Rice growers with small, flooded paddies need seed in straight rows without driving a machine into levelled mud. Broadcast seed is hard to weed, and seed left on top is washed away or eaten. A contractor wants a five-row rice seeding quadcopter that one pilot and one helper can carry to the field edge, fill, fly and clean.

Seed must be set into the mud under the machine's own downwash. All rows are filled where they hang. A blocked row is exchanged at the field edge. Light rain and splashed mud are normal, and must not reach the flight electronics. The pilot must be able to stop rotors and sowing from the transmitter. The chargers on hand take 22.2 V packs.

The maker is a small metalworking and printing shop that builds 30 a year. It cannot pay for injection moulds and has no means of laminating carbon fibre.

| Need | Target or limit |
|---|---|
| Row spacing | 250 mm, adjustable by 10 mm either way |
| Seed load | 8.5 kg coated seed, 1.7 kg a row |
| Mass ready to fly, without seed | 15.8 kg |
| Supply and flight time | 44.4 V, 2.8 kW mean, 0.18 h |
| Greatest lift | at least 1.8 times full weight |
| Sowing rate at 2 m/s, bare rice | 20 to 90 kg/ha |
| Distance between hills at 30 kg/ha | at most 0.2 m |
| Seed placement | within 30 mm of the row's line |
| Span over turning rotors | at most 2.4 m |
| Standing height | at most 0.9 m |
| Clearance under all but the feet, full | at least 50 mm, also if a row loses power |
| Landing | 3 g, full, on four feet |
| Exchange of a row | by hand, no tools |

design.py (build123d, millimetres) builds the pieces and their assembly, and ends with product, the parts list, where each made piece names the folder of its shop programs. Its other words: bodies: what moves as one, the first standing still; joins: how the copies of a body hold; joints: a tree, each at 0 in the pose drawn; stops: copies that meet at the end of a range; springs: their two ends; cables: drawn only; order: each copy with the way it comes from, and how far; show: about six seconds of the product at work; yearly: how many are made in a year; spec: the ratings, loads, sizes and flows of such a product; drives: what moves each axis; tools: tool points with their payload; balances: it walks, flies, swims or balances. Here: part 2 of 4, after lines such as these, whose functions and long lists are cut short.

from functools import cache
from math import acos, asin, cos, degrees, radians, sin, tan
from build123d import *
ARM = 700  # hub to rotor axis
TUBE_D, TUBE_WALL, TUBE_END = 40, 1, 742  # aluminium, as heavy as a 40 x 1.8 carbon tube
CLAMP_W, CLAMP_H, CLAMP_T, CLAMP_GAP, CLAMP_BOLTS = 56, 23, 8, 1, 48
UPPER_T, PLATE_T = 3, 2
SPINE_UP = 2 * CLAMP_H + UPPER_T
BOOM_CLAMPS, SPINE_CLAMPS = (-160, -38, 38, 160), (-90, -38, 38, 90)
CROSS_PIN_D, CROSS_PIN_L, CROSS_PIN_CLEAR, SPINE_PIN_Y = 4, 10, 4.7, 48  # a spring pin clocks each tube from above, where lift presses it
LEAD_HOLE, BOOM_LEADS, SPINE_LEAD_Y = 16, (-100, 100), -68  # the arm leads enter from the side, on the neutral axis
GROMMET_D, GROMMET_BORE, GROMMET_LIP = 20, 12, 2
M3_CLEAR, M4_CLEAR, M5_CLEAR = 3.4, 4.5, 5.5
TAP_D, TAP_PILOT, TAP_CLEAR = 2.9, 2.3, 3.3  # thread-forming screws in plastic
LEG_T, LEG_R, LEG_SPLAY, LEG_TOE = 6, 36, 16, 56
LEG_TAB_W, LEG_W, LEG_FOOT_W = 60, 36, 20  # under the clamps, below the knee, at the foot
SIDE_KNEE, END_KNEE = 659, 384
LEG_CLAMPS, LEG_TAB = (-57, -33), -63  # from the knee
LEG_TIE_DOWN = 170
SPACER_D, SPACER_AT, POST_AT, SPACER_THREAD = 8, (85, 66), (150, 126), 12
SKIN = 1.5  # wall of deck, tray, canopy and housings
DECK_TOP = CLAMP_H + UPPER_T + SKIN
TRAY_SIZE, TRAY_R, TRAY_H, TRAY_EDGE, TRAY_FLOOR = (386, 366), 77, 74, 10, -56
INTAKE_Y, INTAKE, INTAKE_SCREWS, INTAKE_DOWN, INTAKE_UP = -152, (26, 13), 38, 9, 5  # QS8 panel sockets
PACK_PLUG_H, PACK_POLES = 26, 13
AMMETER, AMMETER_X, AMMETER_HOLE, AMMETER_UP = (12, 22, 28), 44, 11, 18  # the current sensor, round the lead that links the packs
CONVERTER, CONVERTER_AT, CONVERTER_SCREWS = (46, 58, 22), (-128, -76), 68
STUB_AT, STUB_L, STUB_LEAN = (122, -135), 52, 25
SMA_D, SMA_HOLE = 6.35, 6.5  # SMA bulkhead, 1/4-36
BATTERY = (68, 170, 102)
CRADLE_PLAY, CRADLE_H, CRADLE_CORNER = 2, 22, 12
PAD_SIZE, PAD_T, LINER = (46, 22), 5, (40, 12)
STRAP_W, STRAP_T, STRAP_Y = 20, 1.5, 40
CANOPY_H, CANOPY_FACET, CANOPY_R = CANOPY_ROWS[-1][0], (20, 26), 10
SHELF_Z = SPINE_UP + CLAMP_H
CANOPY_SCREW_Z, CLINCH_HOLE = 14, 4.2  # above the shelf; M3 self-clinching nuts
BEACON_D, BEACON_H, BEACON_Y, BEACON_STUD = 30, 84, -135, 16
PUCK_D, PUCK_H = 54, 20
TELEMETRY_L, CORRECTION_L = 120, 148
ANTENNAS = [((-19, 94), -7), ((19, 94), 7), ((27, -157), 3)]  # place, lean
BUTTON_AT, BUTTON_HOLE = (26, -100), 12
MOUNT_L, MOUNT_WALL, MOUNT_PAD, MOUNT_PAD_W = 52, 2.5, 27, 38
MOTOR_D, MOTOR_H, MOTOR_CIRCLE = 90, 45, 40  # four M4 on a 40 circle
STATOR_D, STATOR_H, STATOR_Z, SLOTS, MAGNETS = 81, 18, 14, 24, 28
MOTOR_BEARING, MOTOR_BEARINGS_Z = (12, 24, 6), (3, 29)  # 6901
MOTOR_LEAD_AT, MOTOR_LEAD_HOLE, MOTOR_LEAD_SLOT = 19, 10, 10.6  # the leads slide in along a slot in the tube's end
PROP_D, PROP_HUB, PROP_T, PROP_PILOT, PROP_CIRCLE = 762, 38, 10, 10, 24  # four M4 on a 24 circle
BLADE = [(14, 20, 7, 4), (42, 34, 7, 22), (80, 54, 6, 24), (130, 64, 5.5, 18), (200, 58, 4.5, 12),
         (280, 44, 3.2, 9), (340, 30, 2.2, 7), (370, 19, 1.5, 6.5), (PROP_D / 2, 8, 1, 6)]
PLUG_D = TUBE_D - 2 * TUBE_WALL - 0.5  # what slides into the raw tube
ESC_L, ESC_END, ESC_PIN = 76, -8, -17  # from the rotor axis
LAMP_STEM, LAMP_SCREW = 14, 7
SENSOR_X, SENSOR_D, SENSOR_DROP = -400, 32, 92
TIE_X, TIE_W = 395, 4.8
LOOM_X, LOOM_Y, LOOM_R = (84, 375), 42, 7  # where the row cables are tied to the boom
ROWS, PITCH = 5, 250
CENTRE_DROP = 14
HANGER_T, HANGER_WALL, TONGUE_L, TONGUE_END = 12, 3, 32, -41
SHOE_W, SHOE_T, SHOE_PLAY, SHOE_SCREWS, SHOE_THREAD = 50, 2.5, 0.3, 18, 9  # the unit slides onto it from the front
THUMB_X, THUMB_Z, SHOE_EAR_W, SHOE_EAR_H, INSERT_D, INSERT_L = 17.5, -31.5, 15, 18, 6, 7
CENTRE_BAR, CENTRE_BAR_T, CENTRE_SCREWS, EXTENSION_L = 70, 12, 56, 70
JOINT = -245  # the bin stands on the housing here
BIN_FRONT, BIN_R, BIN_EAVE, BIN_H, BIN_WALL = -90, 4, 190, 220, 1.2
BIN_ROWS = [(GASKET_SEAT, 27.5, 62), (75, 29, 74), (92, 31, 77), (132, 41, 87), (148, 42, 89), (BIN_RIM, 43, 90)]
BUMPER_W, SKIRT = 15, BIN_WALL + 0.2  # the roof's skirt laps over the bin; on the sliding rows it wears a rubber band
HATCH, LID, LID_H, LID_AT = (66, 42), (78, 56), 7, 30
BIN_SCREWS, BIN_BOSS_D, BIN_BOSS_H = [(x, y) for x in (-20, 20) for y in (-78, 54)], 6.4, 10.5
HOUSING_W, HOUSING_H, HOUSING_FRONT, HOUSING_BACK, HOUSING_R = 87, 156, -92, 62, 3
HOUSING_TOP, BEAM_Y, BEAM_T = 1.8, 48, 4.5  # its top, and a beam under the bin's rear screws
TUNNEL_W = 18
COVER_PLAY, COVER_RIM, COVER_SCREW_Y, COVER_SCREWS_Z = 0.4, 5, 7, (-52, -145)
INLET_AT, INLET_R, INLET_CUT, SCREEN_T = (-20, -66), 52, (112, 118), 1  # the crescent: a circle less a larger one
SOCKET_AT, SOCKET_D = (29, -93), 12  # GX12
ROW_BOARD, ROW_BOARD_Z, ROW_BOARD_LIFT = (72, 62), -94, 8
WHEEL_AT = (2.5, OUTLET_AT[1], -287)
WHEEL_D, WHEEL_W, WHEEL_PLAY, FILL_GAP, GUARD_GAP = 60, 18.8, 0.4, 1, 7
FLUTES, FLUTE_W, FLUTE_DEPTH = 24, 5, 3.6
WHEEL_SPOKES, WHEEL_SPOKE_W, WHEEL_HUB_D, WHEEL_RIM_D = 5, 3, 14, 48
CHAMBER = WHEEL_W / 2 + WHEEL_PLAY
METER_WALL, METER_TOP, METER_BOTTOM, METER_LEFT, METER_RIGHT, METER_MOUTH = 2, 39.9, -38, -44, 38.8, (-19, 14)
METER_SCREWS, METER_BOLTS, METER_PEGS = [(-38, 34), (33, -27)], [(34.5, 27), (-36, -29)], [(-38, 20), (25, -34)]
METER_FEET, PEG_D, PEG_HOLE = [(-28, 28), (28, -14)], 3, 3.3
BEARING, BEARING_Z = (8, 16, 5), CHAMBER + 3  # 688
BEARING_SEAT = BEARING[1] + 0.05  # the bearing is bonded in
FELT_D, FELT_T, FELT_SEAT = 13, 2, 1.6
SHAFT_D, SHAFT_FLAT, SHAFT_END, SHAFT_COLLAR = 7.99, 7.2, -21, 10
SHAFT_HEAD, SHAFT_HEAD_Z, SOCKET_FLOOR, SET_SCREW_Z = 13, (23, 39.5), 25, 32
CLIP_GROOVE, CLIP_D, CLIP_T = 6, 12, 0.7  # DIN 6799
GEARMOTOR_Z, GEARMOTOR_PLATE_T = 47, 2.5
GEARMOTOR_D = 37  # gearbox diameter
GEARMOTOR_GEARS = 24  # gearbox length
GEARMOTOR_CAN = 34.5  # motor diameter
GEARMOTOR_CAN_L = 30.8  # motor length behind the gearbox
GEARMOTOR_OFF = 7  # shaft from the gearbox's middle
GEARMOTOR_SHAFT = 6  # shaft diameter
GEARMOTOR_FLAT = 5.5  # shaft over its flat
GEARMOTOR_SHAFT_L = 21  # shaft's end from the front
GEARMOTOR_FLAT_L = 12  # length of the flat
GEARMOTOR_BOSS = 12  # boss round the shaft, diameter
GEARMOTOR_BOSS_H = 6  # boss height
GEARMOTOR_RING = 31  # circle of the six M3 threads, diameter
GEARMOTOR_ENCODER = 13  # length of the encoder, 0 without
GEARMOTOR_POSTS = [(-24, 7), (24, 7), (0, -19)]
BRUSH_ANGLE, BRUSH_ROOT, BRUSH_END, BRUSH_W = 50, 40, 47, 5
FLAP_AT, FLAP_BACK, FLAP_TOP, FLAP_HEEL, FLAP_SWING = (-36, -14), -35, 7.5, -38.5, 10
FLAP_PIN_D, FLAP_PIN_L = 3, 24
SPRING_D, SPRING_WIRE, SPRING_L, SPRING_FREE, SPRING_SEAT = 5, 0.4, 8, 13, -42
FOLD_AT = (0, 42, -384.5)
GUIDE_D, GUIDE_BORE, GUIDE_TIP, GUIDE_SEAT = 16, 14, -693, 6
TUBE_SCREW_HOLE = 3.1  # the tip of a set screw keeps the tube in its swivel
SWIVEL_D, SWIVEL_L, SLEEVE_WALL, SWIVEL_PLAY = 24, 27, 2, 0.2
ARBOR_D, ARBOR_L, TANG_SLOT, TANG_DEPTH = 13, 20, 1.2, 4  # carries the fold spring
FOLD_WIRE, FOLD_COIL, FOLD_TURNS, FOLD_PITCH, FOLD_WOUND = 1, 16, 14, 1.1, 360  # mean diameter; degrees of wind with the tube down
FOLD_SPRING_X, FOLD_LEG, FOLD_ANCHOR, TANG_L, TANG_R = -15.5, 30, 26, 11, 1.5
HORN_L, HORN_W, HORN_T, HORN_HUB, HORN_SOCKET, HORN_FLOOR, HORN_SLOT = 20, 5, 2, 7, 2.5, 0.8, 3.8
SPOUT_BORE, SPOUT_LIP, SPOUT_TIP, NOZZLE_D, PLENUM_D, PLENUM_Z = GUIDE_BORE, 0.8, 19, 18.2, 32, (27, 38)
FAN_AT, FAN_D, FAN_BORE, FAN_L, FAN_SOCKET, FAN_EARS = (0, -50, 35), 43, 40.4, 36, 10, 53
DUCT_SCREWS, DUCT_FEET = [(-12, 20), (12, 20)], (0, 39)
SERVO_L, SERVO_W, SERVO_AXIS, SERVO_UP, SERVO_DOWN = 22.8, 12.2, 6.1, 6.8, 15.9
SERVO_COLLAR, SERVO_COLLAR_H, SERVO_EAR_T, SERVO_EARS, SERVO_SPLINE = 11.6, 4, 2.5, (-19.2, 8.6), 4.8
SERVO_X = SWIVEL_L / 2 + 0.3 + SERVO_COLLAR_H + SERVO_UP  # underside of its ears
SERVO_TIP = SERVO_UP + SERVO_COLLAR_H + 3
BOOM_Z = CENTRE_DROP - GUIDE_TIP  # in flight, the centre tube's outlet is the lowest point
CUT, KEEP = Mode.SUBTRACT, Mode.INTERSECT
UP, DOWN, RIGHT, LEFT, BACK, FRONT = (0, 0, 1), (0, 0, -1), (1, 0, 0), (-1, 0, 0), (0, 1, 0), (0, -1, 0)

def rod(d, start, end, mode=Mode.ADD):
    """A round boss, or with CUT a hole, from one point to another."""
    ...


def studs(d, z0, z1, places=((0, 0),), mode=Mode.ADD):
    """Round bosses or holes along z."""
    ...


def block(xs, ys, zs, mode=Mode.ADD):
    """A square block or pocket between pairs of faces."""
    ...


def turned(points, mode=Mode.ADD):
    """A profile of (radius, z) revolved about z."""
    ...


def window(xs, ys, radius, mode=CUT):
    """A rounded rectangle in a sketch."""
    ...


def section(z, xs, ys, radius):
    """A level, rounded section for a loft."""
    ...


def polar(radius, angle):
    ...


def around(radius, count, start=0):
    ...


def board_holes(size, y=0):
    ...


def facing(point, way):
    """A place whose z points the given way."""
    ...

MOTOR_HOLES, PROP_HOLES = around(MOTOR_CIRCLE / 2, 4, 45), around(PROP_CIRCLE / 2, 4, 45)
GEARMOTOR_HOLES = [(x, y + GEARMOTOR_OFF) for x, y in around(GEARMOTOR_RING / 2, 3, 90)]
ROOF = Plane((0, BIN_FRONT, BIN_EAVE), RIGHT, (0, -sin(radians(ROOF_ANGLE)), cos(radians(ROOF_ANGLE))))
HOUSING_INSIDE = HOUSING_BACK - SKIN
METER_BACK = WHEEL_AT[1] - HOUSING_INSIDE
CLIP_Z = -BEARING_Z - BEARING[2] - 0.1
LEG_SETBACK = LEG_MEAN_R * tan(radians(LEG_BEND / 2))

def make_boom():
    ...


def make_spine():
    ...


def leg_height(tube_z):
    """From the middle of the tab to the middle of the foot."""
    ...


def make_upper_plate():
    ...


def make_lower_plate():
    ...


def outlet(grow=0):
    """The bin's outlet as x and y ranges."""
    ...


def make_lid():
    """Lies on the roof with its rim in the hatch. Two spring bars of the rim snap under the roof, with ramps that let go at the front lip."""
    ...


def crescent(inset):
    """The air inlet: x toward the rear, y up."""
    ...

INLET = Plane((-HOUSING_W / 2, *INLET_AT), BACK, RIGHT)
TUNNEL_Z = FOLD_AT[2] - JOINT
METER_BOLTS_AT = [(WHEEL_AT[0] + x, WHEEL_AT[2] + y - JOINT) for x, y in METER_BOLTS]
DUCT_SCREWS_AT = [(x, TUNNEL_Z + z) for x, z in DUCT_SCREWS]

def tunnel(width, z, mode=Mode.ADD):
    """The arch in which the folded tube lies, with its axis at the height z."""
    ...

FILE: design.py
def make_housing():
    """Open at the front, where duct and meter slide in; the slot in its floor takes the folded tube."""
    mouth, depth, y = Plane.XZ.offset(-HOUSING_FRONT), HOUSING_BACK - HOUSING_FRONT, HOUSING_FRONT + COVER_SCREW_Y
    with BuildPart() as housing:
        with BuildSketch(mouth):
            window((-HOUSING_W / 2, HOUSING_W / 2), (-HOUSING_H, 0), HOUSING_R, Mode.ADD)
        extrude(amount=-depth)
        chamfer(housing.edges().group_by(Axis.Y)[-1], 0.8)
        with BuildSketch(mouth):
            window((SKIN - HOUSING_W / 2, HOUSING_W / 2 - SKIN), (SKIN - HOUSING_H, -HOUSING_TOP), HOUSING_R - SKIN, Mode.ADD)
        extrude(amount=SKIN - depth, mode=CUT)
        block((SKIN - HOUSING_W / 2, HOUSING_W / 2 - SKIN), (BEAM_Y, HOUSING_INSIDE), (-BEAM_T, -HOUSING_TOP))
        studs(TAP_CLEAR, -BEAM_T, 0, BIN_SCREWS, CUT)
        extrude(section(0, *outlet(), 1), -HOUSING_TOP, mode=CUT)
        studs(7, -HOUSING_H, SKIN - HOUSING_H, BIN_SCREWS, CUT)  # for the driver; they also drain it
        extrude(section(-HOUSING_H, (-TUNNEL_W / 2, TUNNEL_W / 2), (HOUSING_FRONT - 10, FOLD_AT[1] + TUNNEL_W / 2 + 1), TUNNEL_W / 2 - 1), SKIN, mode=CUT)
        extrude(INLET * crescent(4), SKIN, mode=CUT)
        for z in COVER_SCREWS_Z:
            rod(TAP_CLEAR, (-HOUSING_W / 2, y, z), (HOUSING_W / 2, y, z), CUT)
        for d, places in ((TAP_CLEAR, METER_BOLTS_AT + DUCT_SCREWS_AT), (SOCKET_D + 0.4, [SOCKET_AT]), (M3_CLEAR, [(0, TUNNEL_Z)])):
            for u, v in places:
                rod(d, (u, HOUSING_INSIDE, v), (u, HOUSING_BACK, v), CUT)
    return housing.part


def make_cover():
    """The red front, with the row board on its back and a notch for the folded tube. y = 0 is its face."""
    w, low, high = HOUSING_W / 2 - SKIN - COVER_PLAY, SKIN + COVER_PLAY - HOUSING_H, -HOUSING_TOP - COVER_PLAY
    with BuildPart() as cover:
        with BuildSketch(Plane.XZ):
            window((-w, w), (low, high), 1.5, Mode.ADD)
            tunnel(TUNNEL_W, TUNNEL_Z, CUT)
        extrude(amount=-SKIN)
        with BuildSketch(Plane.XZ):
            window((-w, w), (low, high), 1.5, Mode.ADD)
            window((SKIN - w, w - SKIN), (low + SKIN, high - SKIN), 1)
            tunnel(TUNNEL_W + 2 * SKIN + 1, TUNNEL_Z, CUT)
        extrude(amount=-SKIN - COVER_RIM)
        for s, z in [(s, z) for s in (-1, 1) for z in COVER_SCREWS_Z]:
            block((s * (w - 10), s * (w + COVER_PLAY - 0.05)), (SKIN, COVER_SCREW_Y + 4), (z - 4, z + 4))
            rod(TAP_PILOT, (s * (w - 10), COVER_SCREW_Y, z), (s * (w + 1), COVER_SCREW_Y, z), CUT)
        for u, v in board_holes(ROW_BOARD, ROW_BOARD_Z):
            rod(6.5, (u, SKIN, v), (u, SKIN + ROW_BOARD_LIFT, v))
            rod(TAP_PILOT, (u, 1, v), (u, SKIN + ROW_BOARD_LIFT, v), CUT)
    return cover.part


def screen_outline():
    shift, radius = INLET_CUT
    with BuildSketch() as outline:
        add(crescent(0))
        for y in range(-36, 37, 4):
            near, far = (radius ** 2 - (abs(y) - 1) ** 2) ** 0.5 - shift + 5, ((INLET_R - 5) ** 2 - (abs(y) + 1) ** 2) ** 0.5
            with Locations(((round(near) + round(far)) / 2, y)):
                SlotOverall(round(far) - round(near), 2, mode=CUT)
    return outline.sketch


def make_inlet_screen():
    with BuildPart() as screen:
        extrude(screen_outline(), SCREEN_T)
    return screen.part


def meter_outline():
    with BuildSketch() as outline:
        Polygon((METER_LEFT, METER_TOP), (METER_LEFT, -30), (METER_LEFT + 8, METER_BOTTOM), (METER_RIGHT - 8, METER_BOTTOM),
                (METER_RIGHT, -30), (METER_RIGHT, METER_TOP), align=None)
        fillet(outline.vertices(), 2)
    return outline.sketch


def bearing_wall(s):
    """A side wall of the seed chamber, with seats for bearing, felt washer and flap pin; s is 1 toward the motor."""
    top, r = BEARING_Z + BEARING[2], BEARING_SEAT / 2
    extrude(Pos(0, 0, s * CHAMBER) * meter_outline(), METER_WALL, dir=(0, 0, s))
    studs(BEARING[1] + 6, s * CHAMBER, s * top)
    studs(FLAP_PIN_D + 4, s * CHAMBER, s * (FLAP_PIN_L / 2 + 2), [FLAP_AT])
    seat = [(0, CHAMBER), (4.5, CHAMBER), (4.5, BEARING_Z - FELT_SEAT), (FELT_D / 2 + 0.2, BEARING_Z - FELT_SEAT),
            (FELT_D / 2 + 0.2, BEARING_Z), (r, BEARING_Z), (r, top - 0.4), (r + 0.4, top), (0, top)]
    turned([(u, s * z) for u, z in seat], CUT)
    studs(FLAP_PIN_D + 0.15, s * CHAMBER, s * (FLAP_PIN_L / 2 + 0.3), [FLAP_AT], CUT)


def make_meter_body():
    """Seed fills the flutes on the left, passes over the top and under the brush, and drops out past the guard.
    The guard stands clear of a grain that is upright in its flute, and leaves the bristles room to bend."""
    close, guard = WHEEL_D / 2 + FILL_GAP, WHEEL_D / 2 + GUARD_GAP
    arm = FLAP_BACK - FLAP_AT[0], FLAP_TOP - FLAP_AT[1]
    stop = FLAP_AT[0] + arm[0] * cos(radians(FLAP_SWING)) - arm[1] * sin(radians(FLAP_SWING))
    with BuildPart() as body:
        with BuildSketch(Plane.XY.offset(-CHAMBER)):
            add(meter_outline())
            Circle(close, mode=CUT)
            with BuildLine():
                Polyline(polar(guard, -45), (0, 0), polar(guard, BRUSH_ANGLE))
                ThreePointArc(polar(guard, BRUSH_ANGLE), (guard, 0), polar(guard, -45))
            make_face(mode=CUT)
            Polygon((13, METER_TOP), (-close - 0.5, METER_TOP), (-close - 0.5, FLAP_TOP + 1.2), (stop, FLAP_TOP + 1.2), (stop, 4.5),
                    (SPRING_SEAT, 4.5), (SPRING_SEAT, -19), (FLAP_HEEL, -19), (FLAP_HEEL, -23), (-30, -24), (METER_MOUTH[0], METER_BOTTOM),
                    (METER_MOUTH[1], METER_BOTTOM), polar(guard, -45), (23.5, 0), (22, 31.5), (13, 37), align=None, mode=CUT)
            with Locations(Rot(0, 0, BRUSH_ANGLE)):
                for near, far, width in ((25, BRUSH_ROOT - 1.6, 7), (25, BRUSH_ROOT, 3.4), (BRUSH_ROOT - 0.1, BRUSH_END + 0.1, BRUSH_W + 0.3)):
                    with Locations(((near + far) / 2, 0)):
                        Rectangle(far - near, width, mode=CUT)
        extrude(amount=2 * CHAMBER)
        bearing_wall(1)
        rod(SPRING_D - 2 * SPRING_WIRE - 0.6, (SPRING_SEAT, 0, 0), (SPRING_SEAT + 2, 0, 0))
        studs(8, CHAMBER, GEARMOTOR_Z - GEARMOTOR_PLATE_T, GEARMOTOR_POSTS)
        studs(TAP_PILOT, GEARMOTOR_Z - 12, GEARMOTOR_Z, GEARMOTOR_POSTS, CUT)
        studs(TAP_PILOT, -CHAMBER, 4, METER_SCREWS + METER_BOLTS, CUT)
        studs(PEG_HOLE, -CHAMBER, 4 - CHAMBER, METER_PEGS[:1], CUT)
        with BuildSketch(Plane.XY.offset(-CHAMBER)):  # the second peg only stops the cover from turning
            with Locations(METER_PEGS[1]):
                SlotCenterToCenter(1, PEG_HOLE, rotation=(Vector(METER_PEGS[1]) - METER_PEGS[0]).get_signed_angle(Vector(RIGHT)))
        extrude(amount=4, mode=CUT)
    return body.part


def make_meter_cover():
    """Stands on the housing's back wall with four legs; screws pass through two of them."""
    with BuildPart() as cover:
        bearing_wall(-1)
        studs(7.5, -CHAMBER, METER_BACK, METER_BOLTS)
        studs(5, -CHAMBER, METER_BACK, METER_FEET)
        studs(TAP_CLEAR, -CHAMBER, METER_BACK, METER_SCREWS + METER_BOLTS, CUT)
        studs(PEG_D, -CHAMBER, 3 - CHAMBER, METER_PEGS)
        chamfer(cover.edges().group_by(Axis.Z)[-1], 0.4)
    return cover.part


def wheel_bore():
    """D bore, 0.1 over the shaft."""
    with BuildSketch() as bore:
        Circle(BEARING[0] / 2 + 0.05)
        with Locations((0, SHAFT_FLAT - BEARING[0] / 2 + 0.05)):
            Rectangle(BEARING[0], BEARING[0], align=(Align.CENTER, Align.MIN), mode=CUT)
    return bore.sketch


def wheel_windows():
    with BuildSketch() as windows:
        Circle(WHEEL_RIM_D / 2)
        Circle(WHEEL_HUB_D / 2, mode=CUT)
        with PolarLocations(WHEEL_RIM_D / 2, WHEEL_SPOKES, 180 / WHEEL_SPOKES):
            Rectangle(WHEEL_RIM_D, WHEEL_SPOKE_W, mode=CUT)
        fillet(windows.vertices().filter_by(lambda v: abs(v.Y) > 0.01), 3.2)
    return windows.sketch


def make_seed_wheel():
    """Flutes of 0.28 cm3 that fill to 80%, five bare grains each. At 2 m/s, 14 to 100 rpm sows 15 to 105 kg a hectare;
    the hills lie 0.18 m apart at 30 kg and 0.12 m at 45."""
    with BuildPart() as wheel:
        with BuildSketch():
            Circle(WHEEL_D / 2)
            with PolarLocations(WHEEL_D / 2 - FLUTE_DEPTH + FLUTE_W, FLUTES):
                SlotOverall(2 * FLUTE_W, FLUTE_W, mode=CUT)
            add(wheel_windows(), mode=CUT)
            add(wheel_bore(), mode=CUT)
        extrude(amount=WHEEL_W / 2, both=True)
    return wheel.part


def shaft_profile():
    """(radius, z) from the socket's end to the clip's end."""
    r, head, (neck, end), shoulder = SHAFT_D / 2, SHAFT_HEAD / 2, SHAFT_HEAD_Z, BEARING_Z + BEARING[2]
    return [(head - 0.5, end), (head, end - 0.5), (head, neck + 0.5), (head - 0.5, neck), (SHAFT_COLLAR / 2, neck),
            (SHAFT_COLLAR / 2, shoulder), (r, shoulder), (r, SHAFT_END + 0.5), (r - 0.5, SHAFT_END)]


FLAT_END = CHAMBER


def make_wheel_shaft():
    """Its socket takes the gearmotor's D shaft, with a set screw on the flat."""
    with BuildPart() as shaft:
        turned([(0, SHAFT_HEAD_Z[1]), *shaft_profile(), (0, SHAFT_END)])
        studs(GEARMOTOR_SHAFT + 0.05, SOCKET_FLOOR, SHAFT_HEAD_Z[1], mode=CUT)
        turned([(CLIP_GROOVE / 2, CLIP_Z), (CLIP_GROOVE / 2, CLIP_Z - CLIP_T - 0.05), (SHAFT_D, CLIP_Z - CLIP_T - 0.05), (SHAFT_D, CLIP_Z)], CUT)
        block((-SHAFT_D, SHAFT_D), (SHAFT_FLAT - BEARING[0] / 2, SHAFT_D), (SHAFT_END, FLAT_END), CUT)
        rod(3, (0, 0, SET_SCREW_Z), (0, SHAFT_HEAD, SET_SCREW_Z), CUT)  # M3
    return shaft.part


def make_felt_washer():
    """Drawn as cut; the bearing squeezes it by a fifth."""
    with BuildPart() as washer:
        with BuildSketch():
            Circle(FELT_D / 2)
            Circle(BEARING[0] / 2, mode=CUT)
        extrude(amount=FELT_T)
    return washer.part


def make_flap():
    """Closes the filling side, and gives way to a jammed grain. Its heel keeps it just off the wheel."""
    x, y = FLAP_AT
    with BuildPart() as flap:
        with BuildSketch():
            Polygon((FLAP_BACK, FLAP_TOP), (FLAP_BACK, -6), (FLAP_HEEL, y + 2), (FLAP_HEEL, -22), (FLAP_BACK, -22),
                    (x + 3, y), (-27, -8), (-27, FLAP_TOP), align=None)
            with Locations(FLAP_AT):
                Circle(3.5)
                Circle(FLAP_PIN_D / 2 + 0.15, mode=CUT)
            Circle(WHEEL_D / 2 + 0.5, mode=CUT)
        extrude(amount=WHEEL_W / 2, both=True)
        rod(SPRING_D + 0.8, (FLAP_BACK, 0, 0), (SPRING_SEAT + SPRING_L, 0, 0), CUT)
    return flap.part


def make_flap_spring():
    with BuildPart() as spring:
        studs(SPRING_D, 0, SPRING_L)
        studs(SPRING_D - 2 * SPRING_WIRE, 0, SPRING_L, mode=CUT)
    return spring.part


def make_gearmotor_plate():
    with BuildPart() as plate:
        with BuildSketch():
            Polygon((-34, 9), (0, -27), (34, 9), (6, 28), (-6, 28), align=None)
            fillet(vertices(), 5)
            Circle(GEARMOTOR_BOSS / 2 + 0.2, mode=CUT)
            with Locations(*GEARMOTOR_POSTS, *GEARMOTOR_HOLES):
                Circle(M3_CLEAR / 2, mode=CUT)
        extrude(amount=GEARMOTOR_PLATE_T)
    return plate.part


ANCHOR = (FOLD_SPRING_X - FOLD_WIRE / 2, -FOLD_ANCHOR, -(FOLD_COIL + FOLD_WIRE + TAP_D) / 2)  # the screw on which the fold spring's leg bears


def duct_sections(wall):
    """Sections of the seed funnel, whose mouth the meter covers, and of the air way from the fan, with so much wall round them."""
    top, (_, y, z) = WHEEL_AT[2] + METER_BOTTOM - 0.3 - FOLD_AT[2], FAN_AT
    throat, wide, deep, middle = SPOUT_BORE / 2 + wall, (METER_MOUTH[1] - METER_MOUTH[0]) / 2 + 0.5 + wall, CHAMBER + 0.5 + wall, WHEEL_AT[1] - FOLD_AT[1]
    funnel = [section(PLENUM_Z[0], (-throat, throat), (-throat, throat), throat - 0.2),
              section(top, (-wide, wide), (middle - deep, middle + deep), 1.5 + wall)]
    across = Plane((0, 0, z), RIGHT, FRONT)
    r = FAN_BORE / 2 + wall
    air = [across * section(-y, (-r, r), (-r, r), r - 0.5), across * section(9 - wall, (-11 - wall, 11 + wall), (-8 - wall, 2 + wall), 3 + wall)]
    return funnel, air


def make_duct():
    """An ejector. At 800 Pa the fan blows 36 m/s through the ring round the seed spout, which it holds under suction, and 16 m/s down the tube.
    The spout is as wide as the tube. Below it are the swivel's sleeve and the folded tube's tunnel."""
    (low, high), (_, y, z), half, r = PLENUM_Z, FAN_AT, SWIVEL_L / 2 + 0.3, SWIVEL_D / 2 + SWIVEL_PLAY
    outside, inside = duct_sections(SKIN + 0.3), duct_sections(0)
    nozzle = [(GUIDE_BORE / 2, 0), (GUIDE_BORE / 2, r + 1), (NOZZLE_D / 2, SPOUT_TIP), (NOZZLE_D / 2 + 2, SPOUT_TIP + 4), (PLENUM_D / 2, low), (PLENUM_D / 2, high)]
    seat, back, slot = SERVO_X - SERVO_EAR_T, HOUSING_INSIDE - FOLD_AT[1], GUIDE_D / 2 + 0.3
    mouth = HOUSING_FRONT + SKIN + 0.3 - FOLD_AT[1]
    with BuildPart() as duct:
        with BuildSketch(Plane.XZ.offset(-mouth)):
            tunnel(TUNNEL_W + 2 * SKIN, 0)
            tunnel(TUNNEL_W, 0, CUT)
            with Locations((0, SKIN + 0.4 - HOUSING_H - TUNNEL_Z)):
                Rectangle(HOUSING_W, HOUSING_H, align=(Align.CENTER, Align.MIN), mode=KEEP)
        extrude(amount=mouth + 6)
        lug = ANCHOR[1] - 4, ANCHOR[1] + 4
        block((ANCHOR[0], -TUNNEL_W / 2), lug, (ANCHOR[2] - 4, ANCHOR[2] + 6))  # the fold spring's leg lies in its groove
        block((ANCHOR[0], ANCHOR[0] + FOLD_WIRE), lug, (ANCHOR[2] + TAP_D / 2, ANCHOR[2] + TAP_D / 2 + FOLD_WIRE + 0.2), CUT)
        rod(TAP_PILOT, ANCHOR, (-TUNNEL_W / 2, *ANCHOR[1:]), CUT)
        turned([(0, 0), *[(u + 2, v) for u, v in nozzle], (PLENUM_D / 2 + 2, high + SKIN), (0, high + SKIN)])
        for sections in reversed(outside):
            loft(sections, ruled=True)
        rod(FAN_D + 3.6, (0, y + 2, z), (0, y - FAN_SOCKET, z))
        for s in (-1, 1):
            rod(8, (s * FAN_EARS / 2, y + 2, z), (s * FAN_EARS / 2, y - FAN_SOCKET, z))
            rod(TAP_PILOT, (s * FAN_EARS / 2, y + 2, z), (s * FAN_EARS / 2, y - FAN_SOCKET, z), CUT)
        rod(SWIVEL_D + 2 * SLEEVE_WALL, (-half, 0, 0), (half + SLEEVE_WALL, 0, 0))
        block((half, seat), (SERVO_EARS[0] - 3.5, SERVO_EARS[1] + 3.5), (-SERVO_W / 2 - 2, SERVO_W / 2 + 2))
        for u, v in DUCT_SCREWS:
            rod(7, (u, 0, v), (u, back, v))
            block((u - 1, u + 1), (0, back - 8), (0, v))
            rod(TAP_PILOT, (u, back - 9.5, v), (u, back, v), CUT)
        for v in DUCT_FEET:
            rod(7, (0, 0, v), (0, back, v))
        turned([(0, 0), *nozzle, (0, high)], CUT)
        loft(inside[1], ruled=True, mode=CUT)
        turned([(0, SPOUT_TIP), (SPOUT_BORE / 2 + SPOUT_LIP, SPOUT_TIP), (SPOUT_BORE / 2 + 1.2, low + 0.5), (0, low + 0.5)])
        loft(duct_sections(1.2)[0], ruled=True)
        studs(SPOUT_BORE, SPOUT_TIP, low, mode=CUT)
        loft(inside[0], ruled=True, mode=CUT)
        rod(FAN_D + 0.4, (0, y, z), (0, y - FAN_SOCKET, z), CUT)
        rod(2 * r, (-half, 0, 0), (half, 0, 0), CUT)
        rod(M3_CLEAR, (0, 0, 0), (0, back, 0), CUT)  # the way to the tube's screw
        with BuildSketch(Plane.YZ):  # the tube swings from straight down to straight ahead
            Polygon((GUIDE_D / 2, 0), (0, GUIDE_D / 2), (-20, GUIDE_D / 2), (-20, -20), (GUIDE_D / 2, -20), align=None)
        extrude(amount=slot, both=True, mode=CUT)
        block((SERVO_X - SERVO_UP - 0.3, seat), (SERVO_AXIS - SERVO_L - 0.25, SERVO_AXIS + 0.25), (-SERVO_W / 2 - 0.25, SERVO_W / 2 + 0.25), CUT)
        block((half - 1, seat), (-10, 0), (-3.2, 3.2), CUT)
        rod(SERVO_COLLAR + 0.4, (half, 0, 0), (seat, 0, 0), CUT)
        for u in SERVO_EARS:
            rod(1.5, (seat - 6.5, u, 0), (seat, u, 0), CUT)
    return duct.part


ARBOR_END = -SWIVEL_L / 2 - ARBOR_L


def make_swivel():
    """The plug that carries the tube; z is the fold's axis, the tube leaves along -y. Folded, it shuts the duct.
    The servo's horn lies in a slot at one end, and the spring's tang in a slot at the other."""
    half, r = SWIVEL_L / 2, SWIVEL_D / 2
    with BuildPart() as swivel:
        turned([(0, half), (r - 0.5, half), (r, half - 0.5), (r, 0.5 - half), (r - 0.5, -half), (ARBOR_D / 2, -half),
                (ARBOR_D / 2, ARBOR_END + 0.5), (ARBOR_D / 2 - 0.5, ARBOR_END), (0, ARBOR_END)])
        rod(GUIDE_BORE, (0, -SWIVEL_D, 0), (0, SWIVEL_D, 0), CUT)
        rod(GUIDE_D + 0.1, (0, -SWIVEL_D, 0), (0, GUIDE_SEAT, 0), CUT)
        studs(HORN_HUB + 0.5, 0, half, mode=CUT)
        block((-HORN_W / 2 - 0.05, HORN_W / 2 + 0.05), (-r, r), (half - HORN_SLOT, half), CUT)
        block((-TANG_SLOT / 2, TANG_SLOT / 2), (-r, r), (ARBOR_END, ARBOR_END + TANG_DEPTH), CUT)
        rod(3, (0, 0, 0), (r, 0, 0), CUT)  # M3, for the tube's screw
    return swivel.part


TANG_BEND = 90 + degrees(asin(TANG_R / (FOLD_COIL / 2 - TANG_R)))  # so that the tang points at the axis
TANG_TURN = 360 * FOLD_TURNS - (TANG_BEND - 90)
FOLD_LEG_TIP = -FOLD_LEG, FOLD_COIL / 2, 0
TANG_TIP = 0, (FOLD_COIL / 2 - TANG_R) * cos(radians(TANG_BEND - 90)) - TANG_L, FOLD_PITCH * TANG_TURN / 360


def make_fold_spring():
    """Folds the tube whenever its servo lets go: 0.062 N m folded, twice what the tube's weight asks, and 0.083 with the tube down."""
    r, top = FOLD_COIL / 2, TANG_TIP[2]
    with BuildPart() as spring:
        studs(FOLD_COIL + FOLD_WIRE, -FOLD_WIRE / 2, top + FOLD_WIRE / 2)
        studs(FOLD_COIL - FOLD_WIRE, -FOLD_WIRE / 2, top + FOLD_WIRE / 2, mode=CUT)
        rod(FOLD_WIRE - 0.02, FOLD_LEG_TIP, (0, r, 0))
        rod(FOLD_WIRE - 0.02, (0, r, top), TANG_TIP)
    return spring.part


GUIDE_L = FOLD_AT[2] + GUIDE_SEAT - GUIDE_TIP


def make_guide_tube():
    with BuildPart() as tube:
        with BuildSketch():
            Circle(GUIDE_D / 2)
            Circle(GUIDE_BORE / 2, mode=CUT)
        extrude(amount=GUIDE_L)
        rod(TUBE_SCREW_HOLE, (0, 0, GUIDE_L - GUIDE_SEAT), (0, GUIDE_D, GUIDE_L - GUIDE_SEAT), CUT)
    return tube.part


# ======== Bought parts


def make_motor_base():
    low, high = MOTOR_BEARINGS_Z[0] + MOTOR_BEARING[2], MOTOR_BEARINGS_Z[1]
    seat, top = MOTOR_BEARING[1] / 2, MOTOR_BEARINGS_Z[1] + MOTOR_BEARING[2]
    with BuildPart() as base:
        turned([(seat, 0), (27, 0), (43, 9), (44, 12), (41, 12), (27, 4), (25, 8), (17, 8), (17, STATOR_Z), (15, STATOR_Z), (15, top),
                (seat, top), (seat, high), (seat - 1.5, high), (seat - 1.5, low), (seat, low)])
        with BuildSketch():
            with PolarLocations(34, 8, 22.5):
                SlotOverall(18, 7, rotation=90)
        extrude(amount=12, mode=CUT)
        studs(4, 0, 8, MOTOR_HOLES, CUT)
        block((MOTOR_LEAD_AT - 4, MOTOR_LEAD_AT + 9), (-5, 5), (0, STATOR_Z), CUT)
    return base.part


def stator_lamination():
    with BuildSketch() as lamination:
        Circle(STATOR_D / 2)
        with PolarLocations(0, SLOTS, 180 / SLOTS):
            Polygon((29, -1.9), (38.6, -3.2), (39, -0.9), (41, -0.9), (41, 0.9), (39, 0.9), (38.6, 3.2), (29, 1.9), align=None, mode=CUT)
        with Locations(*around(21.5, 6)):
            Circle(4.5, mode=CUT)
        Circle(15, mode=CUT)
    return lamination.sketch


def make_motor_stator():
    with BuildPart() as stator:
        extrude(stator_lamination(), STATOR_H)
    return stator.part


def make_motor_winding():
    with BuildPart() as winding:
        for k in range(SLOTS):
            with BuildSketch(Plane.YZ.rotated((0, 0, 360 * k / SLOTS)).offset(30)):
                with Locations((0, STATOR_H / 2)):
                    RectangleRounded(7.2, STATOR_H + 5, 2.4)
                    Rectangle(3.9, STATOR_H, mode=CUT)
            extrude(amount=8)
        turned([(28, -2), (31, -2), (31, -0.5), (28, -0.5)])  # the wires from coil to coil
    return winding.part


def make_motor_bell():
    """With magnets, shaft and circlip."""
    r, shaft, top = MOTOR_D / 2, MOTOR_BEARING[0] / 2, MOTOR_BEARINGS_Z[1] + MOTOR_BEARING[2]
    with BuildPart() as bell:
        turned([(0, 0.8), (shaft, 0.8), (shaft, 1.8), (7.5, 1.8), (7.5, MOTOR_BEARINGS_Z[0]), (shaft, MOTOR_BEARINGS_Z[0]), (shaft, top),
                (7.5, top), (7.5, top + 1), (19, top + 1), (21, 39), (36, 38), (r - 2, 35), (r - 2, 13), (r, 13), (r, 36), (38, 41), (21, 42),
                (PROP_HUB / 2, MOTOR_H), (PROP_PILOT / 2 - 0.02, MOTOR_H), (PROP_PILOT / 2 - 0.02, MOTOR_H + 5.5),
                (PROP_PILOT / 2 - 0.5, MOTOR_H + 6), (0, MOTOR_H + 6)])
        with BuildSketch(Plane.XY.offset(STATOR_Z)):
            with PolarLocations(STATOR_D / 2 + 1.7, MAGNETS):
                Rectangle(2.4, 7)
        extrude(amount=STATOR_H)
        with BuildSketch(Plane.XY.offset(top)):
            with PolarLocations(30, 6):
                SlotOverall(20, 11, rotation=90)
        extrude(amount=10, mode=CUT)
        studs(4, top + 1, MOTOR_H, PROP_HOLES, CUT)
    return bell.part


def ring(bore, outside, width):
    with BuildPart() as part:
        studs(outside, 0, width)
        studs(bore, 0, width, mode=CUT)
    return part.part


def make_grommet():
    """As it sits in the wall of a tube that runs along x."""
    r = TUBE_D / 2
    with BuildPart() as wall:
        rod(TUBE_D, (-GROMMET_D, 0, 0), (GROMMET_D, 0, 0))
        rod(TUBE_D - 2 * TUBE_WALL, (-GROMMET_D, 0, 0), (GROMMET_D, 0, 0), CUT)
        studs(LEAD_HOLE, 0, TUBE_D, mode=CUT)
    with BuildPart() as grommet:
        studs(GROMMET_D, 0, TUBE_D)
        for radius, mode in ((r + GROMMET_LIP, KEEP), (r - TUBE_WALL - GROMMET_LIP, CUT)):  # its lips follow the curve of the wall
            rod(2 * radius, (-GROMMET_D, 0, 0), (GROMMET_D, 0, 0), mode)
        add(wall.part, mode=CUT)
        studs(GROMMET_BORE, 0, TUBE_D, mode=CUT)
    return grommet.part


def make_cross_pin():
    with BuildPart() as pin:
        add(dowel(CROSS_PIN_D, CROSS_PIN_L))
        studs(CROSS_PIN_D - 1.6, 0, CROSS_PIN_L, mode=CUT)
        block((-0.25, 0.25), (-CROSS_PIN_D, 0), (0, CROSS_PIN_L), CUT)
    return pin.part


def make_clinch_nut():
    with BuildPart() as nut:
        turned([(1.5, -0.9), (CLINCH_HOLE / 2, -0.9), (CLINCH_HOLE / 2, 0), (3.15, 0), (3.15, 1.5), (1.5, 1.5)])
    return nut.part


def make_insert():
    with BuildPart() as insert:
        studs(INSERT_D, -INSERT_L, 0)
        studs(5, -INSERT_L, 0, mode=CUT)
    return insert.part


def make_screw_extension():
    """Brings the centre unit's thumb screw out to the tray's well."""
    with BuildPart() as extension:
        add(panel_nut(5, 8, EXTENSION_L))
        studs(5, -12, EXTENSION_L - 14)
    return extension.part


def make_motor_bearing_inner():
    return ring(MOTOR_BEARING[0], 15.8, MOTOR_BEARING[2])


def make_motor_bearing_outer():
    return ring(15.9, *MOTOR_BEARING[1:])


def make_wheel_bearing_inner():
    return ring(BEARING[0], 10.6, BEARING[2])


def make_wheel_bearing_outer():
    return ring(10.7, *BEARING[1:])


def propeller(hand):
    """30 x 10.5 inch. Hand 1 lifts when it turns anticlockwise, seen from above."""
    foil = [(-0.6, 0), (-0.3, 0.38), (0.05, 0.62), (0.3, 0.45), (0.4, 0), (0.3, -0.3), (0.05, -0.36), (-0.3, -0.18), (-0.6, -0.08)]
    sections = []
    for radius, chord, thick, angle in BLADE:
        c, s = polar(1, angle)
        points = [(radius, hand * (u * chord * c - v * thick * s), PROP_T / 2 + u * chord * s + v * thick * c - 1) for u, v in foil]
        sections.append(Face(Wire([Edge.make_spline(points, parameters=list(range(len(foil)))), Edge.make_line(points[-1], points[0])])))
    with BuildPart() as prop:
        blade = loft(sections, ruled=True)
        add(blade.rotate(Axis.Z, 180))
        studs(PROP_HUB, 0, PROP_T)
        studs(PROP_PILOT, -1, PROP_T + 1, mode=CUT)
        studs(4.2, -1, PROP_T + 1, PROP_HOLES, CUT)
    return prop.part


def make_propeller_cw():
    return propeller(-1)


def make_propeller_ccw():
    return propeller(1)


def make_rotor_controller():
    """Potted in a round case that gives its heat to the tube through paste; z = 0 is its outer end."""
    with BuildPart() as esc:
        studs(PLUG_D, -ESC_L, 0)
        chamfer(esc.edges().filter_by(GeomType.CIRCLE), 1)
        rod(4, (7, 0, ESC_PIN - ESC_END), (TUBE_D, 0, ESC_PIN - ESC_END), CUT)
    return esc.part


def make_lamp():
    stem = PLUG_D / 2
    with BuildPart() as lamp:
        turned([(0, -LAMP_STEM), (stem - 1, -LAMP_STEM), (stem, 1 - LAMP_STEM), (stem, 0), (TUBE_D / 2, 0), (TUBE_D / 2, 3), (0, 3)])
        rod(3, (0, -10.5, -LAMP_SCREW), (0, -TUBE_D, -LAMP_SCREW), CUT)
    return lamp.part


def make_lamp_lens():
    with BuildPart() as lens:
        studs(TUBE_D - 6, 3, 10)
        fillet(lens.edges().group_by(Axis.Z)[-1], 6)
    return lens.part


def make_height_sensor():
    """With its band clip round the boom, which runs along x."""
    r = SENSOR_D / 2
    with BuildPart() as sensor:
        turned([(0, -15), (5, -15), (5, -30), (r, -40), (r, -60), (10, 4 - SENSOR_DROP), (8, -SENSOR_DROP), (0, -SENSOR_DROP)])
        rod(TUBE_D + 2, (-6, 0, 0), (6, 0, 0))
        rod(TUBE_D, (-r, 0, 0), (r, 0, 0), CUT)
    return sensor.part


def make_cable_tie():
    with BuildPart() as tie:
        rod(TUBE_D + 2.4, (-TIE_W / 2, 0, 0), (TIE_W / 2, 0, 0))
        block((-4, 4), (-3.5, 3.5), (-TUBE_D / 2 - 7, -TUBE_D / 2 + 1))
        block((-TIE_W / 2, TIE_W / 2), (-0.6, 0.6), (-TUBE_D / 2 - 20, -TUBE_D / 2))
        rod(TUBE_D, (-5, 0, 0), (5, 0, 0), CUT)
    return tie.part

def make_leg_tie():
    """Round the near leg, whose shank runs along z."""
    shank = leg_height(SPINE_UP) / cos(radians(LEG_SPLAY)) - 2 * LEG_SETBACK
    w = (LEG_W + (LEG_FOOT_W - LEG_W) * (LEG_TIE_DOWN - TIE_W / 2 - LEG_SETBACK) / shank) / 2
    with BuildPart() as tie:
        with BuildSketch():
            RectangleRounded(2 * w + 2.4, LEG_T + 2.4, 1.2)
            Rectangle(2 * w, LEG_T, mode=CUT)
        extrude(amount=TIE_W / 2, both=True)
        block((-4, 4), (-LEG_T / 2 - 6, -LEG_T / 2 - 0.6), (-3.5, 3.5))
    return tie.part


def make_cord_grip():
    """A tie round the boom and the cables behind it."""
    lean = degrees(acos((TUBE_D / 2 - LOOM_R) / LOOM_Y))
    with BuildPart() as tie:
        with BuildSketch():
            for t, mode in ((1.2, Mode.ADD), (0, CUT)):
                (a, b), (c, d) = polar(TUBE_D / 2 + t, lean), polar(LOOM_R + t, lean)
                Circle(TUBE_D / 2 + t, mode=mode)
                Polygon((a, -b), (LOOM_Y + c, -d), (LOOM_Y + c, d), (a, b), align=None, mode=mode)
                with Locations((LOOM_Y, 0)):
                    Circle(LOOM_R + t, mode=mode)
        extrude(amount=TIE_W / 2, both=True)
    return tie.part


def module(size, radius=3):
    """An electronic unit in its case, standing on z = 0."""
    with BuildPart() as case:
        with BuildSketch():
            RectangleRounded(*size[:2], radius)
        extrude(amount=size[2])
        chamfer(case.edges().group_by(Axis.Z)[-1], radius / 3)
    return case.part


def make_converter():
    w, length, h = CONVERTER
    with BuildPart() as converter:
        add(module(CONVERTER))
        with BuildSketch():
            RectangleRounded(20, CONVERTER_SCREWS + 10, 4)
            with Locations((0, -CONVERTER_SCREWS / 2), (0, CONVERTER_SCREWS / 2)):
                Circle(M3_CLEAR / 2, mode=CUT)
        extrude(amount=3)
        with Locations((0, 0, h)), GridLocations(6, 0, 7, 1):
            Box(3, length, 10, mode=CUT)  # fins
    return converter.part


def make_current_sensor():
    with BuildPart() as sensor:
        add(module(AMMETER, 2))
        rod(AMMETER_HOLE, (-AMMETER[0], 0, AMMETER_UP), (AMMETER[0], 0, AMMETER_UP), CUT)
    return sensor.part


def make_battery():
    w, length, h = BATTERY
    with BuildPart() as pack:
        block((-w / 2, w / 2), (-length / 2, length / 2), (0, h))
        fillet(pack.edges(), 4)
        block((-20, 20), (-18, 18), (h - 5, h), CUT)  # grip
    return pack.part


def make_battery_socket():
    """z = 0 is the top of the deck."""
    with BuildPart() as socket:
        with BuildSketch():
            RectangleRounded(INTAKE_SCREWS + 9, INTAKE[1] + 4, 4)
        extrude(amount=INTAKE_UP)
        with BuildSketch():
            RectangleRounded(*INTAKE, 2)
        extrude(amount=-INTAKE_DOWN)
        with BuildSketch(Plane.XY.offset(INTAKE_UP)):
            RectangleRounded(INTAKE[0] - 3, INTAKE[1] - 3, 1)
        extrude(amount=-10, mode=CUT)
        studs(3, 0, INTAKE_UP, around(INTAKE_SCREWS / 2, 2), CUT)
    return socket.part


def make_battery_plug():
    """Its nose is a tight fit in the socket."""
    with BuildPart() as plug:
        with BuildSketch():
            RectangleRounded(*INTAKE, 2)
        extrude(amount=PACK_PLUG_H)
        with BuildSketch():
            RectangleRounded(INTAKE[0] - 2.96, INTAKE[1] - 2.96, 1)
        extrude(amount=-9.5)
    return plug.part


def make_strap():
    """Drawn tight over the battery, with z = 0 at the battery's underside."""
    w, h = BATTERY[0] / 2, BATTERY[2]
    flank = w + CRADLE_PLAY + SKIN
    with BuildPart() as strap:
        with BuildSketch(Plane.XZ):
            for t, mode in ((STRAP_T, Mode.ADD), (0, CUT)):
                side = [(flank + t, -t), (flank + t, CRADLE_H), (w + t, h - 2), (w - 2 + t / 2, h + t)]
                Polygon(*side, *[(-x, z) for x, z in reversed(side)], align=None, mode=mode)
        extrude(amount=STRAP_W / 2, both=True)
        block((-10, 10), (-STRAP_W / 2 - 2, STRAP_W / 2 + 2), (h + 0.5, h + 4))  # buckle
    return strap.part


def whip(length, lean):
    """An antenna on an SMA bulkhead, bent at its knuckle toward +x."""
    with BuildPart() as antenna:
        studs(SMA_D, -8, 0)
        studs(10, 0, 14)
        with Locations(Pos(0, 0, 14) * Rot(0, lean, 0)):
            Sphere(4.8)
            Cone(4.4, 2.8, length - 14, align=(Align.CENTER, Align.CENTER, Align.MIN))
    return antenna.part


def make_telemetry_antenna():
    return whip(TELEMETRY_L, ANTENNAS[1][1])


def make_correction_antenna():
    return whip(CORRECTION_L, ANTENNAS[2][1])


def make_receiver_antenna():
    return whip(STUB_L, STUB_LEAN)


def panel_nut(d, flats, height):
    with BuildPart() as nut:
        with BuildSketch():
            RegularPolygon(flats / 2, 6, major_radius=False)
            Circle(d / 2, mode=CUT)
        extrude(amount=height)
    return nut.part


def make_beacon():
    with BuildPart() as beacon:
        studs(BEACON_D, 0, BEACON_H)
        studs(BEACON_STUD, -9, 0)
        studs(8, BEACON_H - 8, BEACON_H, mode=CUT)
    return beacon.part


def make_satellite_antenna():
    with BuildPart() as puck:
        studs(PUCK_D, BEACON_H, BEACON_H + PUCK_H)
        fillet(puck.edges().group_by(Axis.Z)[-1], 11)
        chamfer(puck.edges().group_by(Axis.Z)[0], 4)
        studs(7.9, BEACON_H - 8, BEACON_H)
    return puck.part


def make_arming_button():
    with BuildPart() as button:
        turned([(0, -18), (BUTTON_HOLE / 2, -18), (BUTTON_HOLE / 2, 0), (7.5, 0), (7.5, 3), (5.5, 5), (5, 22), (0, 23)])
    return button.part


def make_bin_bumper():
    (_, w, back), out = BIN_ROWS[-1], SKIRT
    with BuildPart() as bumper:
        with BuildSketch():
            for t, mode in ((out + SKIN, Mode.ADD), (out, CUT)):
                window((-w - t, w + t), (BIN_FRONT - t, back + t), BIN_R + t, mode)
        extrude(amount=-BUMPER_W)
    return bumper.part


def make_thumb_screw():
    with BuildPart() as screw:
        turned([(0, -12), (2, -12), (2.5, -11.5), (2.5, 0), (5, 0), (5, 7.5), (10, 7.5), (10, 11.5), (0, 11.5)])
        with Locations((0, 0, 9.5)), PolarLocations(10, 24):
            Box(0.9, 0.9, 4, rotation=(0, 0, 45), mode=CUT)
    return screw.part


def make_row_socket():
    """z = 0 is the inside of the housing's wall."""
    r = SOCKET_D / 2
    with BuildPart() as socket:
        turned([(0, -10), (3.5, -10), (3.5, -6.5), (r, -6.5), (r, -2), (7.5, -2), (7.5, 0), (r, 0), (r, 9.5), (4.8, 9.5), (4.8, 1), (0, 1)])
    return socket.part


def make_row_plug():
    r = SOCKET_D / 2
    with BuildPart() as plug:
        turned([(0, 1), (4.65, 1), (4.65, 9.5), (r, 9.5), (r, 4.5), (7.5, 4.5), (7.5, 13), (6.5, 13), (6.5, 24), (4.5, 27), (4.5, 35), (0, 35)])
    return plug.part


def make_gearmotor_motor():
    end = -GEARMOTOR_GEARS - GEARMOTOR_CAN_L
    top = Align.CENTER, Align.CENTER, Align.MAX
    with BuildPart() as motor:
        with Locations((0, -GEARMOTOR_OFF, 0)):
            Cylinder(GEARMOTOR_D / 2, 3, align=top)  # front plate
            Cylinder(GEARMOTOR_D / 2 - 0.3, GEARMOTOR_GEARS, align=top)
            with Locations((0, 0, 1 - GEARMOTOR_GEARS)):
                Cylinder(GEARMOTOR_D / 2, 1, align=top)
            with Locations((0, 0, -GEARMOTOR_GEARS)):
                Cylinder(GEARMOTOR_CAN / 2, GEARMOTOR_CAN_L, align=top)
            with PolarLocations(GEARMOTOR_RING / 2, 6, 30):
                Cylinder(1.5, 6, mode=Mode.SUBTRACT)
        fillet(motor.edges().filter_by(GeomType.CIRCLE).group_by(Axis.Z)[0], 2)
        Cylinder(GEARMOTOR_BOSS / 2, GEARMOTOR_BOSS_H, align=(Align.CENTER, Align.CENTER, Align.MIN))
        Cylinder(GEARMOTOR_SHAFT / 2 + 0.03, 2 * GEARMOTOR_BOSS_H, mode=Mode.SUBTRACT)
        with Locations((0, -GEARMOTOR_OFF, end)):
            Cylinder(5, 2.5, align=top)  # rear bearing
        with Locations((-11, -GEARMOTOR_OFF, end), (11, -GEARMOTOR_OFF, end)):
            Box(0.5, 3, 6, align=top)  # terminals
        if GEARMOTOR_ENCODER:
            with Locations((0, -GEARMOTOR_OFF, end - 2.5)):
                Cylinder(GEARMOTOR_CAN / 2 - 1, 1.6, align=top)  # its board, on the rear bearing and terminals
                Cylinder(7, GEARMOTOR_ENCODER - 2.5, align=top)  # magnet on the motor's rear shaft
                with Locations((0, -11, 0)):
                    Box(15, 6, 7, align=top)  # plug for six wires
    return motor.part


def make_gearmotor_shaft():
    with BuildPart() as shaft:
        with Locations((0, 0, -GEARMOTOR_BOSS_H + 0.1)):
            Cylinder(GEARMOTOR_SHAFT / 2, GEARMOTOR_SHAFT_L + GEARMOTOR_BOSS_H - 0.1, align=(Align.CENTER, Align.CENTER, Align.MIN))
        chamfer(shaft.edges().group_by(Axis.Z)[-1], 0.5)
        with Locations((0, GEARMOTOR_FLAT - GEARMOTOR_SHAFT / 2, GEARMOTOR_SHAFT_L - GEARMOTOR_FLAT_L)):
            Box(GEARMOTOR_SHAFT, GEARMOTOR_SHAFT, GEARMOTOR_FLAT_L, align=(Align.CENTER, Align.MIN, Align.MIN), mode=Mode.SUBTRACT)
    return shaft.part


def make_brush():
    with BuildPart() as brush:
        block((BRUSH_ROOT, BRUSH_END), (-BRUSH_W / 2, BRUSH_W / 2), (0.1 - CHAMBER, CHAMBER - 0.1))
        block((WHEEL_D / 2 + 0.1, BRUSH_ROOT), (-1.5, 1.5), (-WHEEL_W / 2, WHEEL_W / 2))  # bristles
    return brush.part


def make_fan_shroud():
    """With the motor's pod; it blows toward +z, and z = 0 is its outlet."""
    r, bore = FAN_D / 2, FAN_BORE / 2
    with BuildPart() as shroud:
        turned([(bore, 0), (bore, 4 - FAN_L), (r + 0.7, -FAN_L), (r + 2, -FAN_L), (r, 5 - FAN_L), (r, 0)])
        turned([(0, 8), (4, 8), (10, -4), (10, -22), (1.05, -22), (1.05, -10), (0, -10)])
        with Locations((0, 0, -14)), PolarLocations(15, 4, 45):
            Box(11.6, 1, 10)
        for s in (-1, 1):
            block((s * (r - 0.8), s * (FAN_EARS / 2 + 4)), (-4, 4), (-FAN_SOCKET - 2, -FAN_SOCKET))
        studs(TAP_CLEAR, -FAN_SOCKET - 2, -FAN_SOCKET, around(FAN_EARS / 2, 2), CUT)
    return shroud.part


def make_fan_impeller():
    with BuildPart() as impeller:
        turned([(0, -10), (0, -38), (5, -36), (10, -31), (10, -22.5), (1, -22.5), (1, -10)])
        with Locations((0, 0, -27)), PolarLocations(14, 6):
            Box(10.6, 10, 0.9, rotation=(-45, 0, 0))
    return impeller.part


def make_servo_case():
    """z = 0 is the underside of its ears, and z the output's axis."""
    sides = (-SERVO_W / 2, SERVO_W / 2)
    with BuildPart() as case:
        block((SERVO_AXIS - SERVO_L, SERVO_AXIS), sides, (-SERVO_DOWN, SERVO_UP))
        block((SERVO_EARS[0] - 2.25, SERVO_EARS[1] + 2.25), sides, (0, SERVO_EAR_T))
        fillet(case.edges().filter_by(Axis.Z).filter_by(lambda e: e.length < 3), 1)
        studs(SERVO_COLLAR, SERVO_UP, SERVO_UP + SERVO_COLLAR_H)
        studs(5.6, SERVO_UP, SERVO_UP + SERVO_COLLAR_H, [(-6.6, 0)])
        studs(SERVO_SPLINE + 0.1, SERVO_UP, SERVO_UP + SERVO_COLLAR_H, mode=CUT)
        studs(2.1, 0, SERVO_EAR_T, [(x, 0) for x in SERVO_EARS], CUT)
    return case.part


def make_servo_output():
    with BuildPart() as output:
        studs(SERVO_SPLINE, SERVO_UP, SERVO_TIP)
        chamfer(output.edges().group_by(Axis.Z)[-1], 0.3)
        studs(2, SERVO_TIP - 5, SERVO_TIP, mode=CUT)  # M2
    return output.part


def make_servo_horn():
    """z = 0 is the end of the spline."""
    with BuildPart() as horn:
        studs(HORN_HUB, -HORN_SOCKET, HORN_FLOOR)
        with BuildSketch(Plane.XY.offset(HORN_FLOOR)):
            SlotOverall(HORN_L, HORN_W, rotation=90)
        extrude(amount=-HORN_T)
        studs(SERVO_SPLINE - 0.04, -HORN_SOCKET, 0, mode=CUT)
        studs(2.2, 0, HORN_FLOOR, mode=CUT)
    return horn.part


def make_clip():
    with BuildPart() as clip:
        studs(CLIP_D, 0, CLIP_T)
        studs(CLIP_GROOVE, 0, CLIP_T, mode=CUT)
        block((0, CLIP_D), (-2.6, 2.6), (0, CLIP_T), CUT)
    return clip.part


def dowel(d, length):
    with BuildPart() as pin:
        studs(d, 0, length)
        chamfer(pin.edges().filter_by(GeomType.CIRCLE), d / 10)
    return pin.part


def screw(d, length, head, flats, depth):
    """A screw with the given head profile and a hexagon socket; z = 0 is the face that bears."""
    with BuildPart() as part:
        turned([(0, -length), (0.38 * d, -length), (d / 2, 0.12 * d - length), (d / 2, 0), *head, (0, head[-1][1])])
        with BuildSketch(Plane.XY.offset(head[-1][1])):
            RegularPolygon(flats / 2, 6, major_radius=False)
        extrude(amount=-depth, mode=CUT)
    return part.part


@cache
def cap_screw(length):
    return screw(4, length, [(3.5, 0), (3.5, 3.6), (3.15, 4)], 3, 2.2)


@cache
def button_screw(d, length):
    return screw(d, length, [(0.95 * d, 0), (0.95 * d, 0.08 * d), (0.8 * d, 0.33 * d), (0.45 * d, 0.55 * d)], {3: 2, 4: 2.5}[d], 0.35 * d)


@cache
def tapping_screw(d, length):
    with BuildPart() as part:
        turned([(0, -length), (0.1 * d, -length), (d / 2, 0.8 * d - length), (d / 2, 0), (0.95 * d, 0), (0.95 * d, 0.48 * d), (0.62 * d, 0.83 * d), (0, 0.83 * d)])
        with Locations((0, 0, 0.83 * d)), PolarLocations(0, 2, angular_range=180):
            Box(d, 0.22 * d, 0.9 * d, mode=CUT)
    return part.part


def make_horn_screw():
    with BuildPart() as part:
        turned([(0, -4), (0.75, -4), (1, -3.75), (1, 0), (2, 0), (2, 0.7), (1.2, 1.6), (0, 1.6)])
        with Locations((0, 0, 1.6)), PolarLocations(0, 2, angular_range=180):
            Box(2, 0.45, 1.8, mode=CUT)
    return part.part


def set_screw(length):
    return screw(3, length, [(1.2, 0)], 1.5, 1.5)


def locknut(d, flats):
    with BuildPart() as nut:
        add(panel_nut(d, flats, 0.8 * d))
        turned([(d / 2, 0.8 * d), (0.47 * flats, 0.8 * d), (0.47 * flats, d + 0.5), (0.4 * flats, d + 1), (d / 2, d + 1)])
    return nut.part


# ======== Places

HUB = Pos(0, 0, BOOM_Z)
ALONG = Plane.YZ.location  # turns a ring's z along its tube
ARMS = [HUB * Pos(0, 0, SPINE_UP * (k % 2)) * Rot(0, 0, 90 * k) for k in range(4)]  # right, far, left, near
MOUNTS = [arm * Pos(ARM, 0, 0) * ALONG for arm in ARMS]
MOTORS = [arm * Pos(ARM, 0, MOUNT_PAD) for arm in ARMS]
PROPS = [motor * Pos(0, 0, MOTOR_H) * Rot(0, 0, -90 * k) for k, motor in enumerate(MOTORS)]
LAMPS = [arm * Pos(TUBE_END, 0, 0) * ALONG for arm in ARMS]
KNEES = [arm * Pos(END_KNEE if k % 2 else SIDE_KNEE, 0, -CLAMP_H) for k, arm in enumerate(ARMS)]
CLAMPS = ([ARMS[1] * Pos(y, 0, 0) * ALONG for y in SPINE_CLAMPS] + [HUB * Pos(x, 0, 0) * ALONG for x in BOOM_CLAMPS]
          + [knee * Pos(x, 0, CLAMP_H) * ALONG for knee in KNEES for x in LEG_CLAMPS])
CLAMP_STACKS = [(PLATE_T, UPPER_T)] * 4 + [(UPPER_T, PLATE_T)] * 4 + [(0, LEG_T)] * 8  # plates above and below each clamp
DECK = HUB * Pos(0, 0, DECK_TOP)
LOWER = HUB * Pos(0, 0, -CLAMP_H)  # top face of the lower plate
TRAY = HUB * Pos(0, 0, TRAY_FLOOR)
SHELF = HUB * Pos(0, 0, SHELF_Z + PLATE_T)
TOP = DECK * Pos(0, 0, CANOPY_H)
CRADLES = [DECK * Pos(s * SPACER_AT[0], 0, 0) for s in (-1, 1)]
PACKS = [cradle * Pos(0, 0, SKIN + PAD_T) for cradle in CRADLES]
CENTRE = ROWS // 2
ROW_X = [(k - CENTRE) * PITCH for k in range(ROWS)]
SLIDING = [k for k in range(ROWS) if k != CENTRE]
UNITS = [HUB * Pos(x, 0, 0 if x else -CENTRE_DROP) for x in ROW_X]
HANGERS = [UNITS[k] * ALONG for k in SLIDING]
CASES = [unit * Pos(0, 0, JOINT) for unit in UNITS]
LIDS = [case * ROOF.location * Pos(0, LID_AT, 0) for case in CASES]
METERS = [unit * Pos(WHEEL_AT) * Plane.XZ.location for unit in UNITS]
FOLDS = [unit * Pos(FOLD_AT) for unit in UNITS]
FANS = [fold * Plane(FAN_AT, RIGHT, BACK).location for fold in FOLDS]
SERVOS = [fold * Plane((SERVO_X, 0, 0), BACK, LEFT).location for fold in FOLDS]
HORNS = [servo * Pos(0, 0, SERVO_TIP) for servo in SERVOS]
FOLD_SPRINGS = [fold * Plane((FOLD_SPRING_X, 0, 0), BACK, LEFT).location for fold in FOLDS]
SHOES = [unit * Pos(0, 0, TONGUE_END - SHOE_T) for unit in UNITS]
SOCKETS = [case * facing((SOCKET_AT[0], HOUSING_INSIDE, SOCKET_AT[1]), BACK) for case in CASES]
ROW_BOARDS = [case * Plane((0, HOUSING_FRONT + SKIN + ROW_BOARD_LIFT, ROW_BOARD_Z), LEFT, BACK).location for case in CASES]
FLIP = Rot(180, 0, 0)


def on(frames, *places):
    """Each of the places in each of the frames."""
    return [frame * place for frame in frames for place in places]


def level(places, z, way=UP):
    return [facing((x, y, z), way) for x, y in places]


def copies(piece, places):
    return [place * piece for place in places]


if __name__ == "__main__":
    bearings = Pos(0, 0, BEARING_Z), Pos(0, 0, -BEARING_Z - BEARING[2])
    motor_bearings = on(MOTORS, *[Pos(0, 0, z) for z in MOTOR_BEARINGS_Z])
    bolts = [(clamp, s * CLAMP_BOLTS / 2, *stack) for clamp, stack in zip(CLAMPS, CLAMP_STACKS) for s in (-1, 1)]
    lid, lens, sma_nut = make_lid(), make_lamp_lens(), panel_nut(SMA_D, 8, 2)
    assembly = Compound(children=[
        HUB * Pos(0, 0, CLAMP_H) * make_upper_plate(),  # Upper plate-1
        LOWER * Pos(0, 0, -PLATE_T) * make_lower_plate(),  # Lower plate-1
        ARMS[0] * make_boom(),  # Boom-1
        ARMS[1] * make_spine(),  # Spine-1
        *copies(make_cross_pin(), [HUB * Pos(0, 0, CLAMP_H + UPPER_T - CROSS_PIN_L), SHELF * Pos(0, SPINE_PIN_Y, -CROSS_PIN_L)]),  # Cross pin
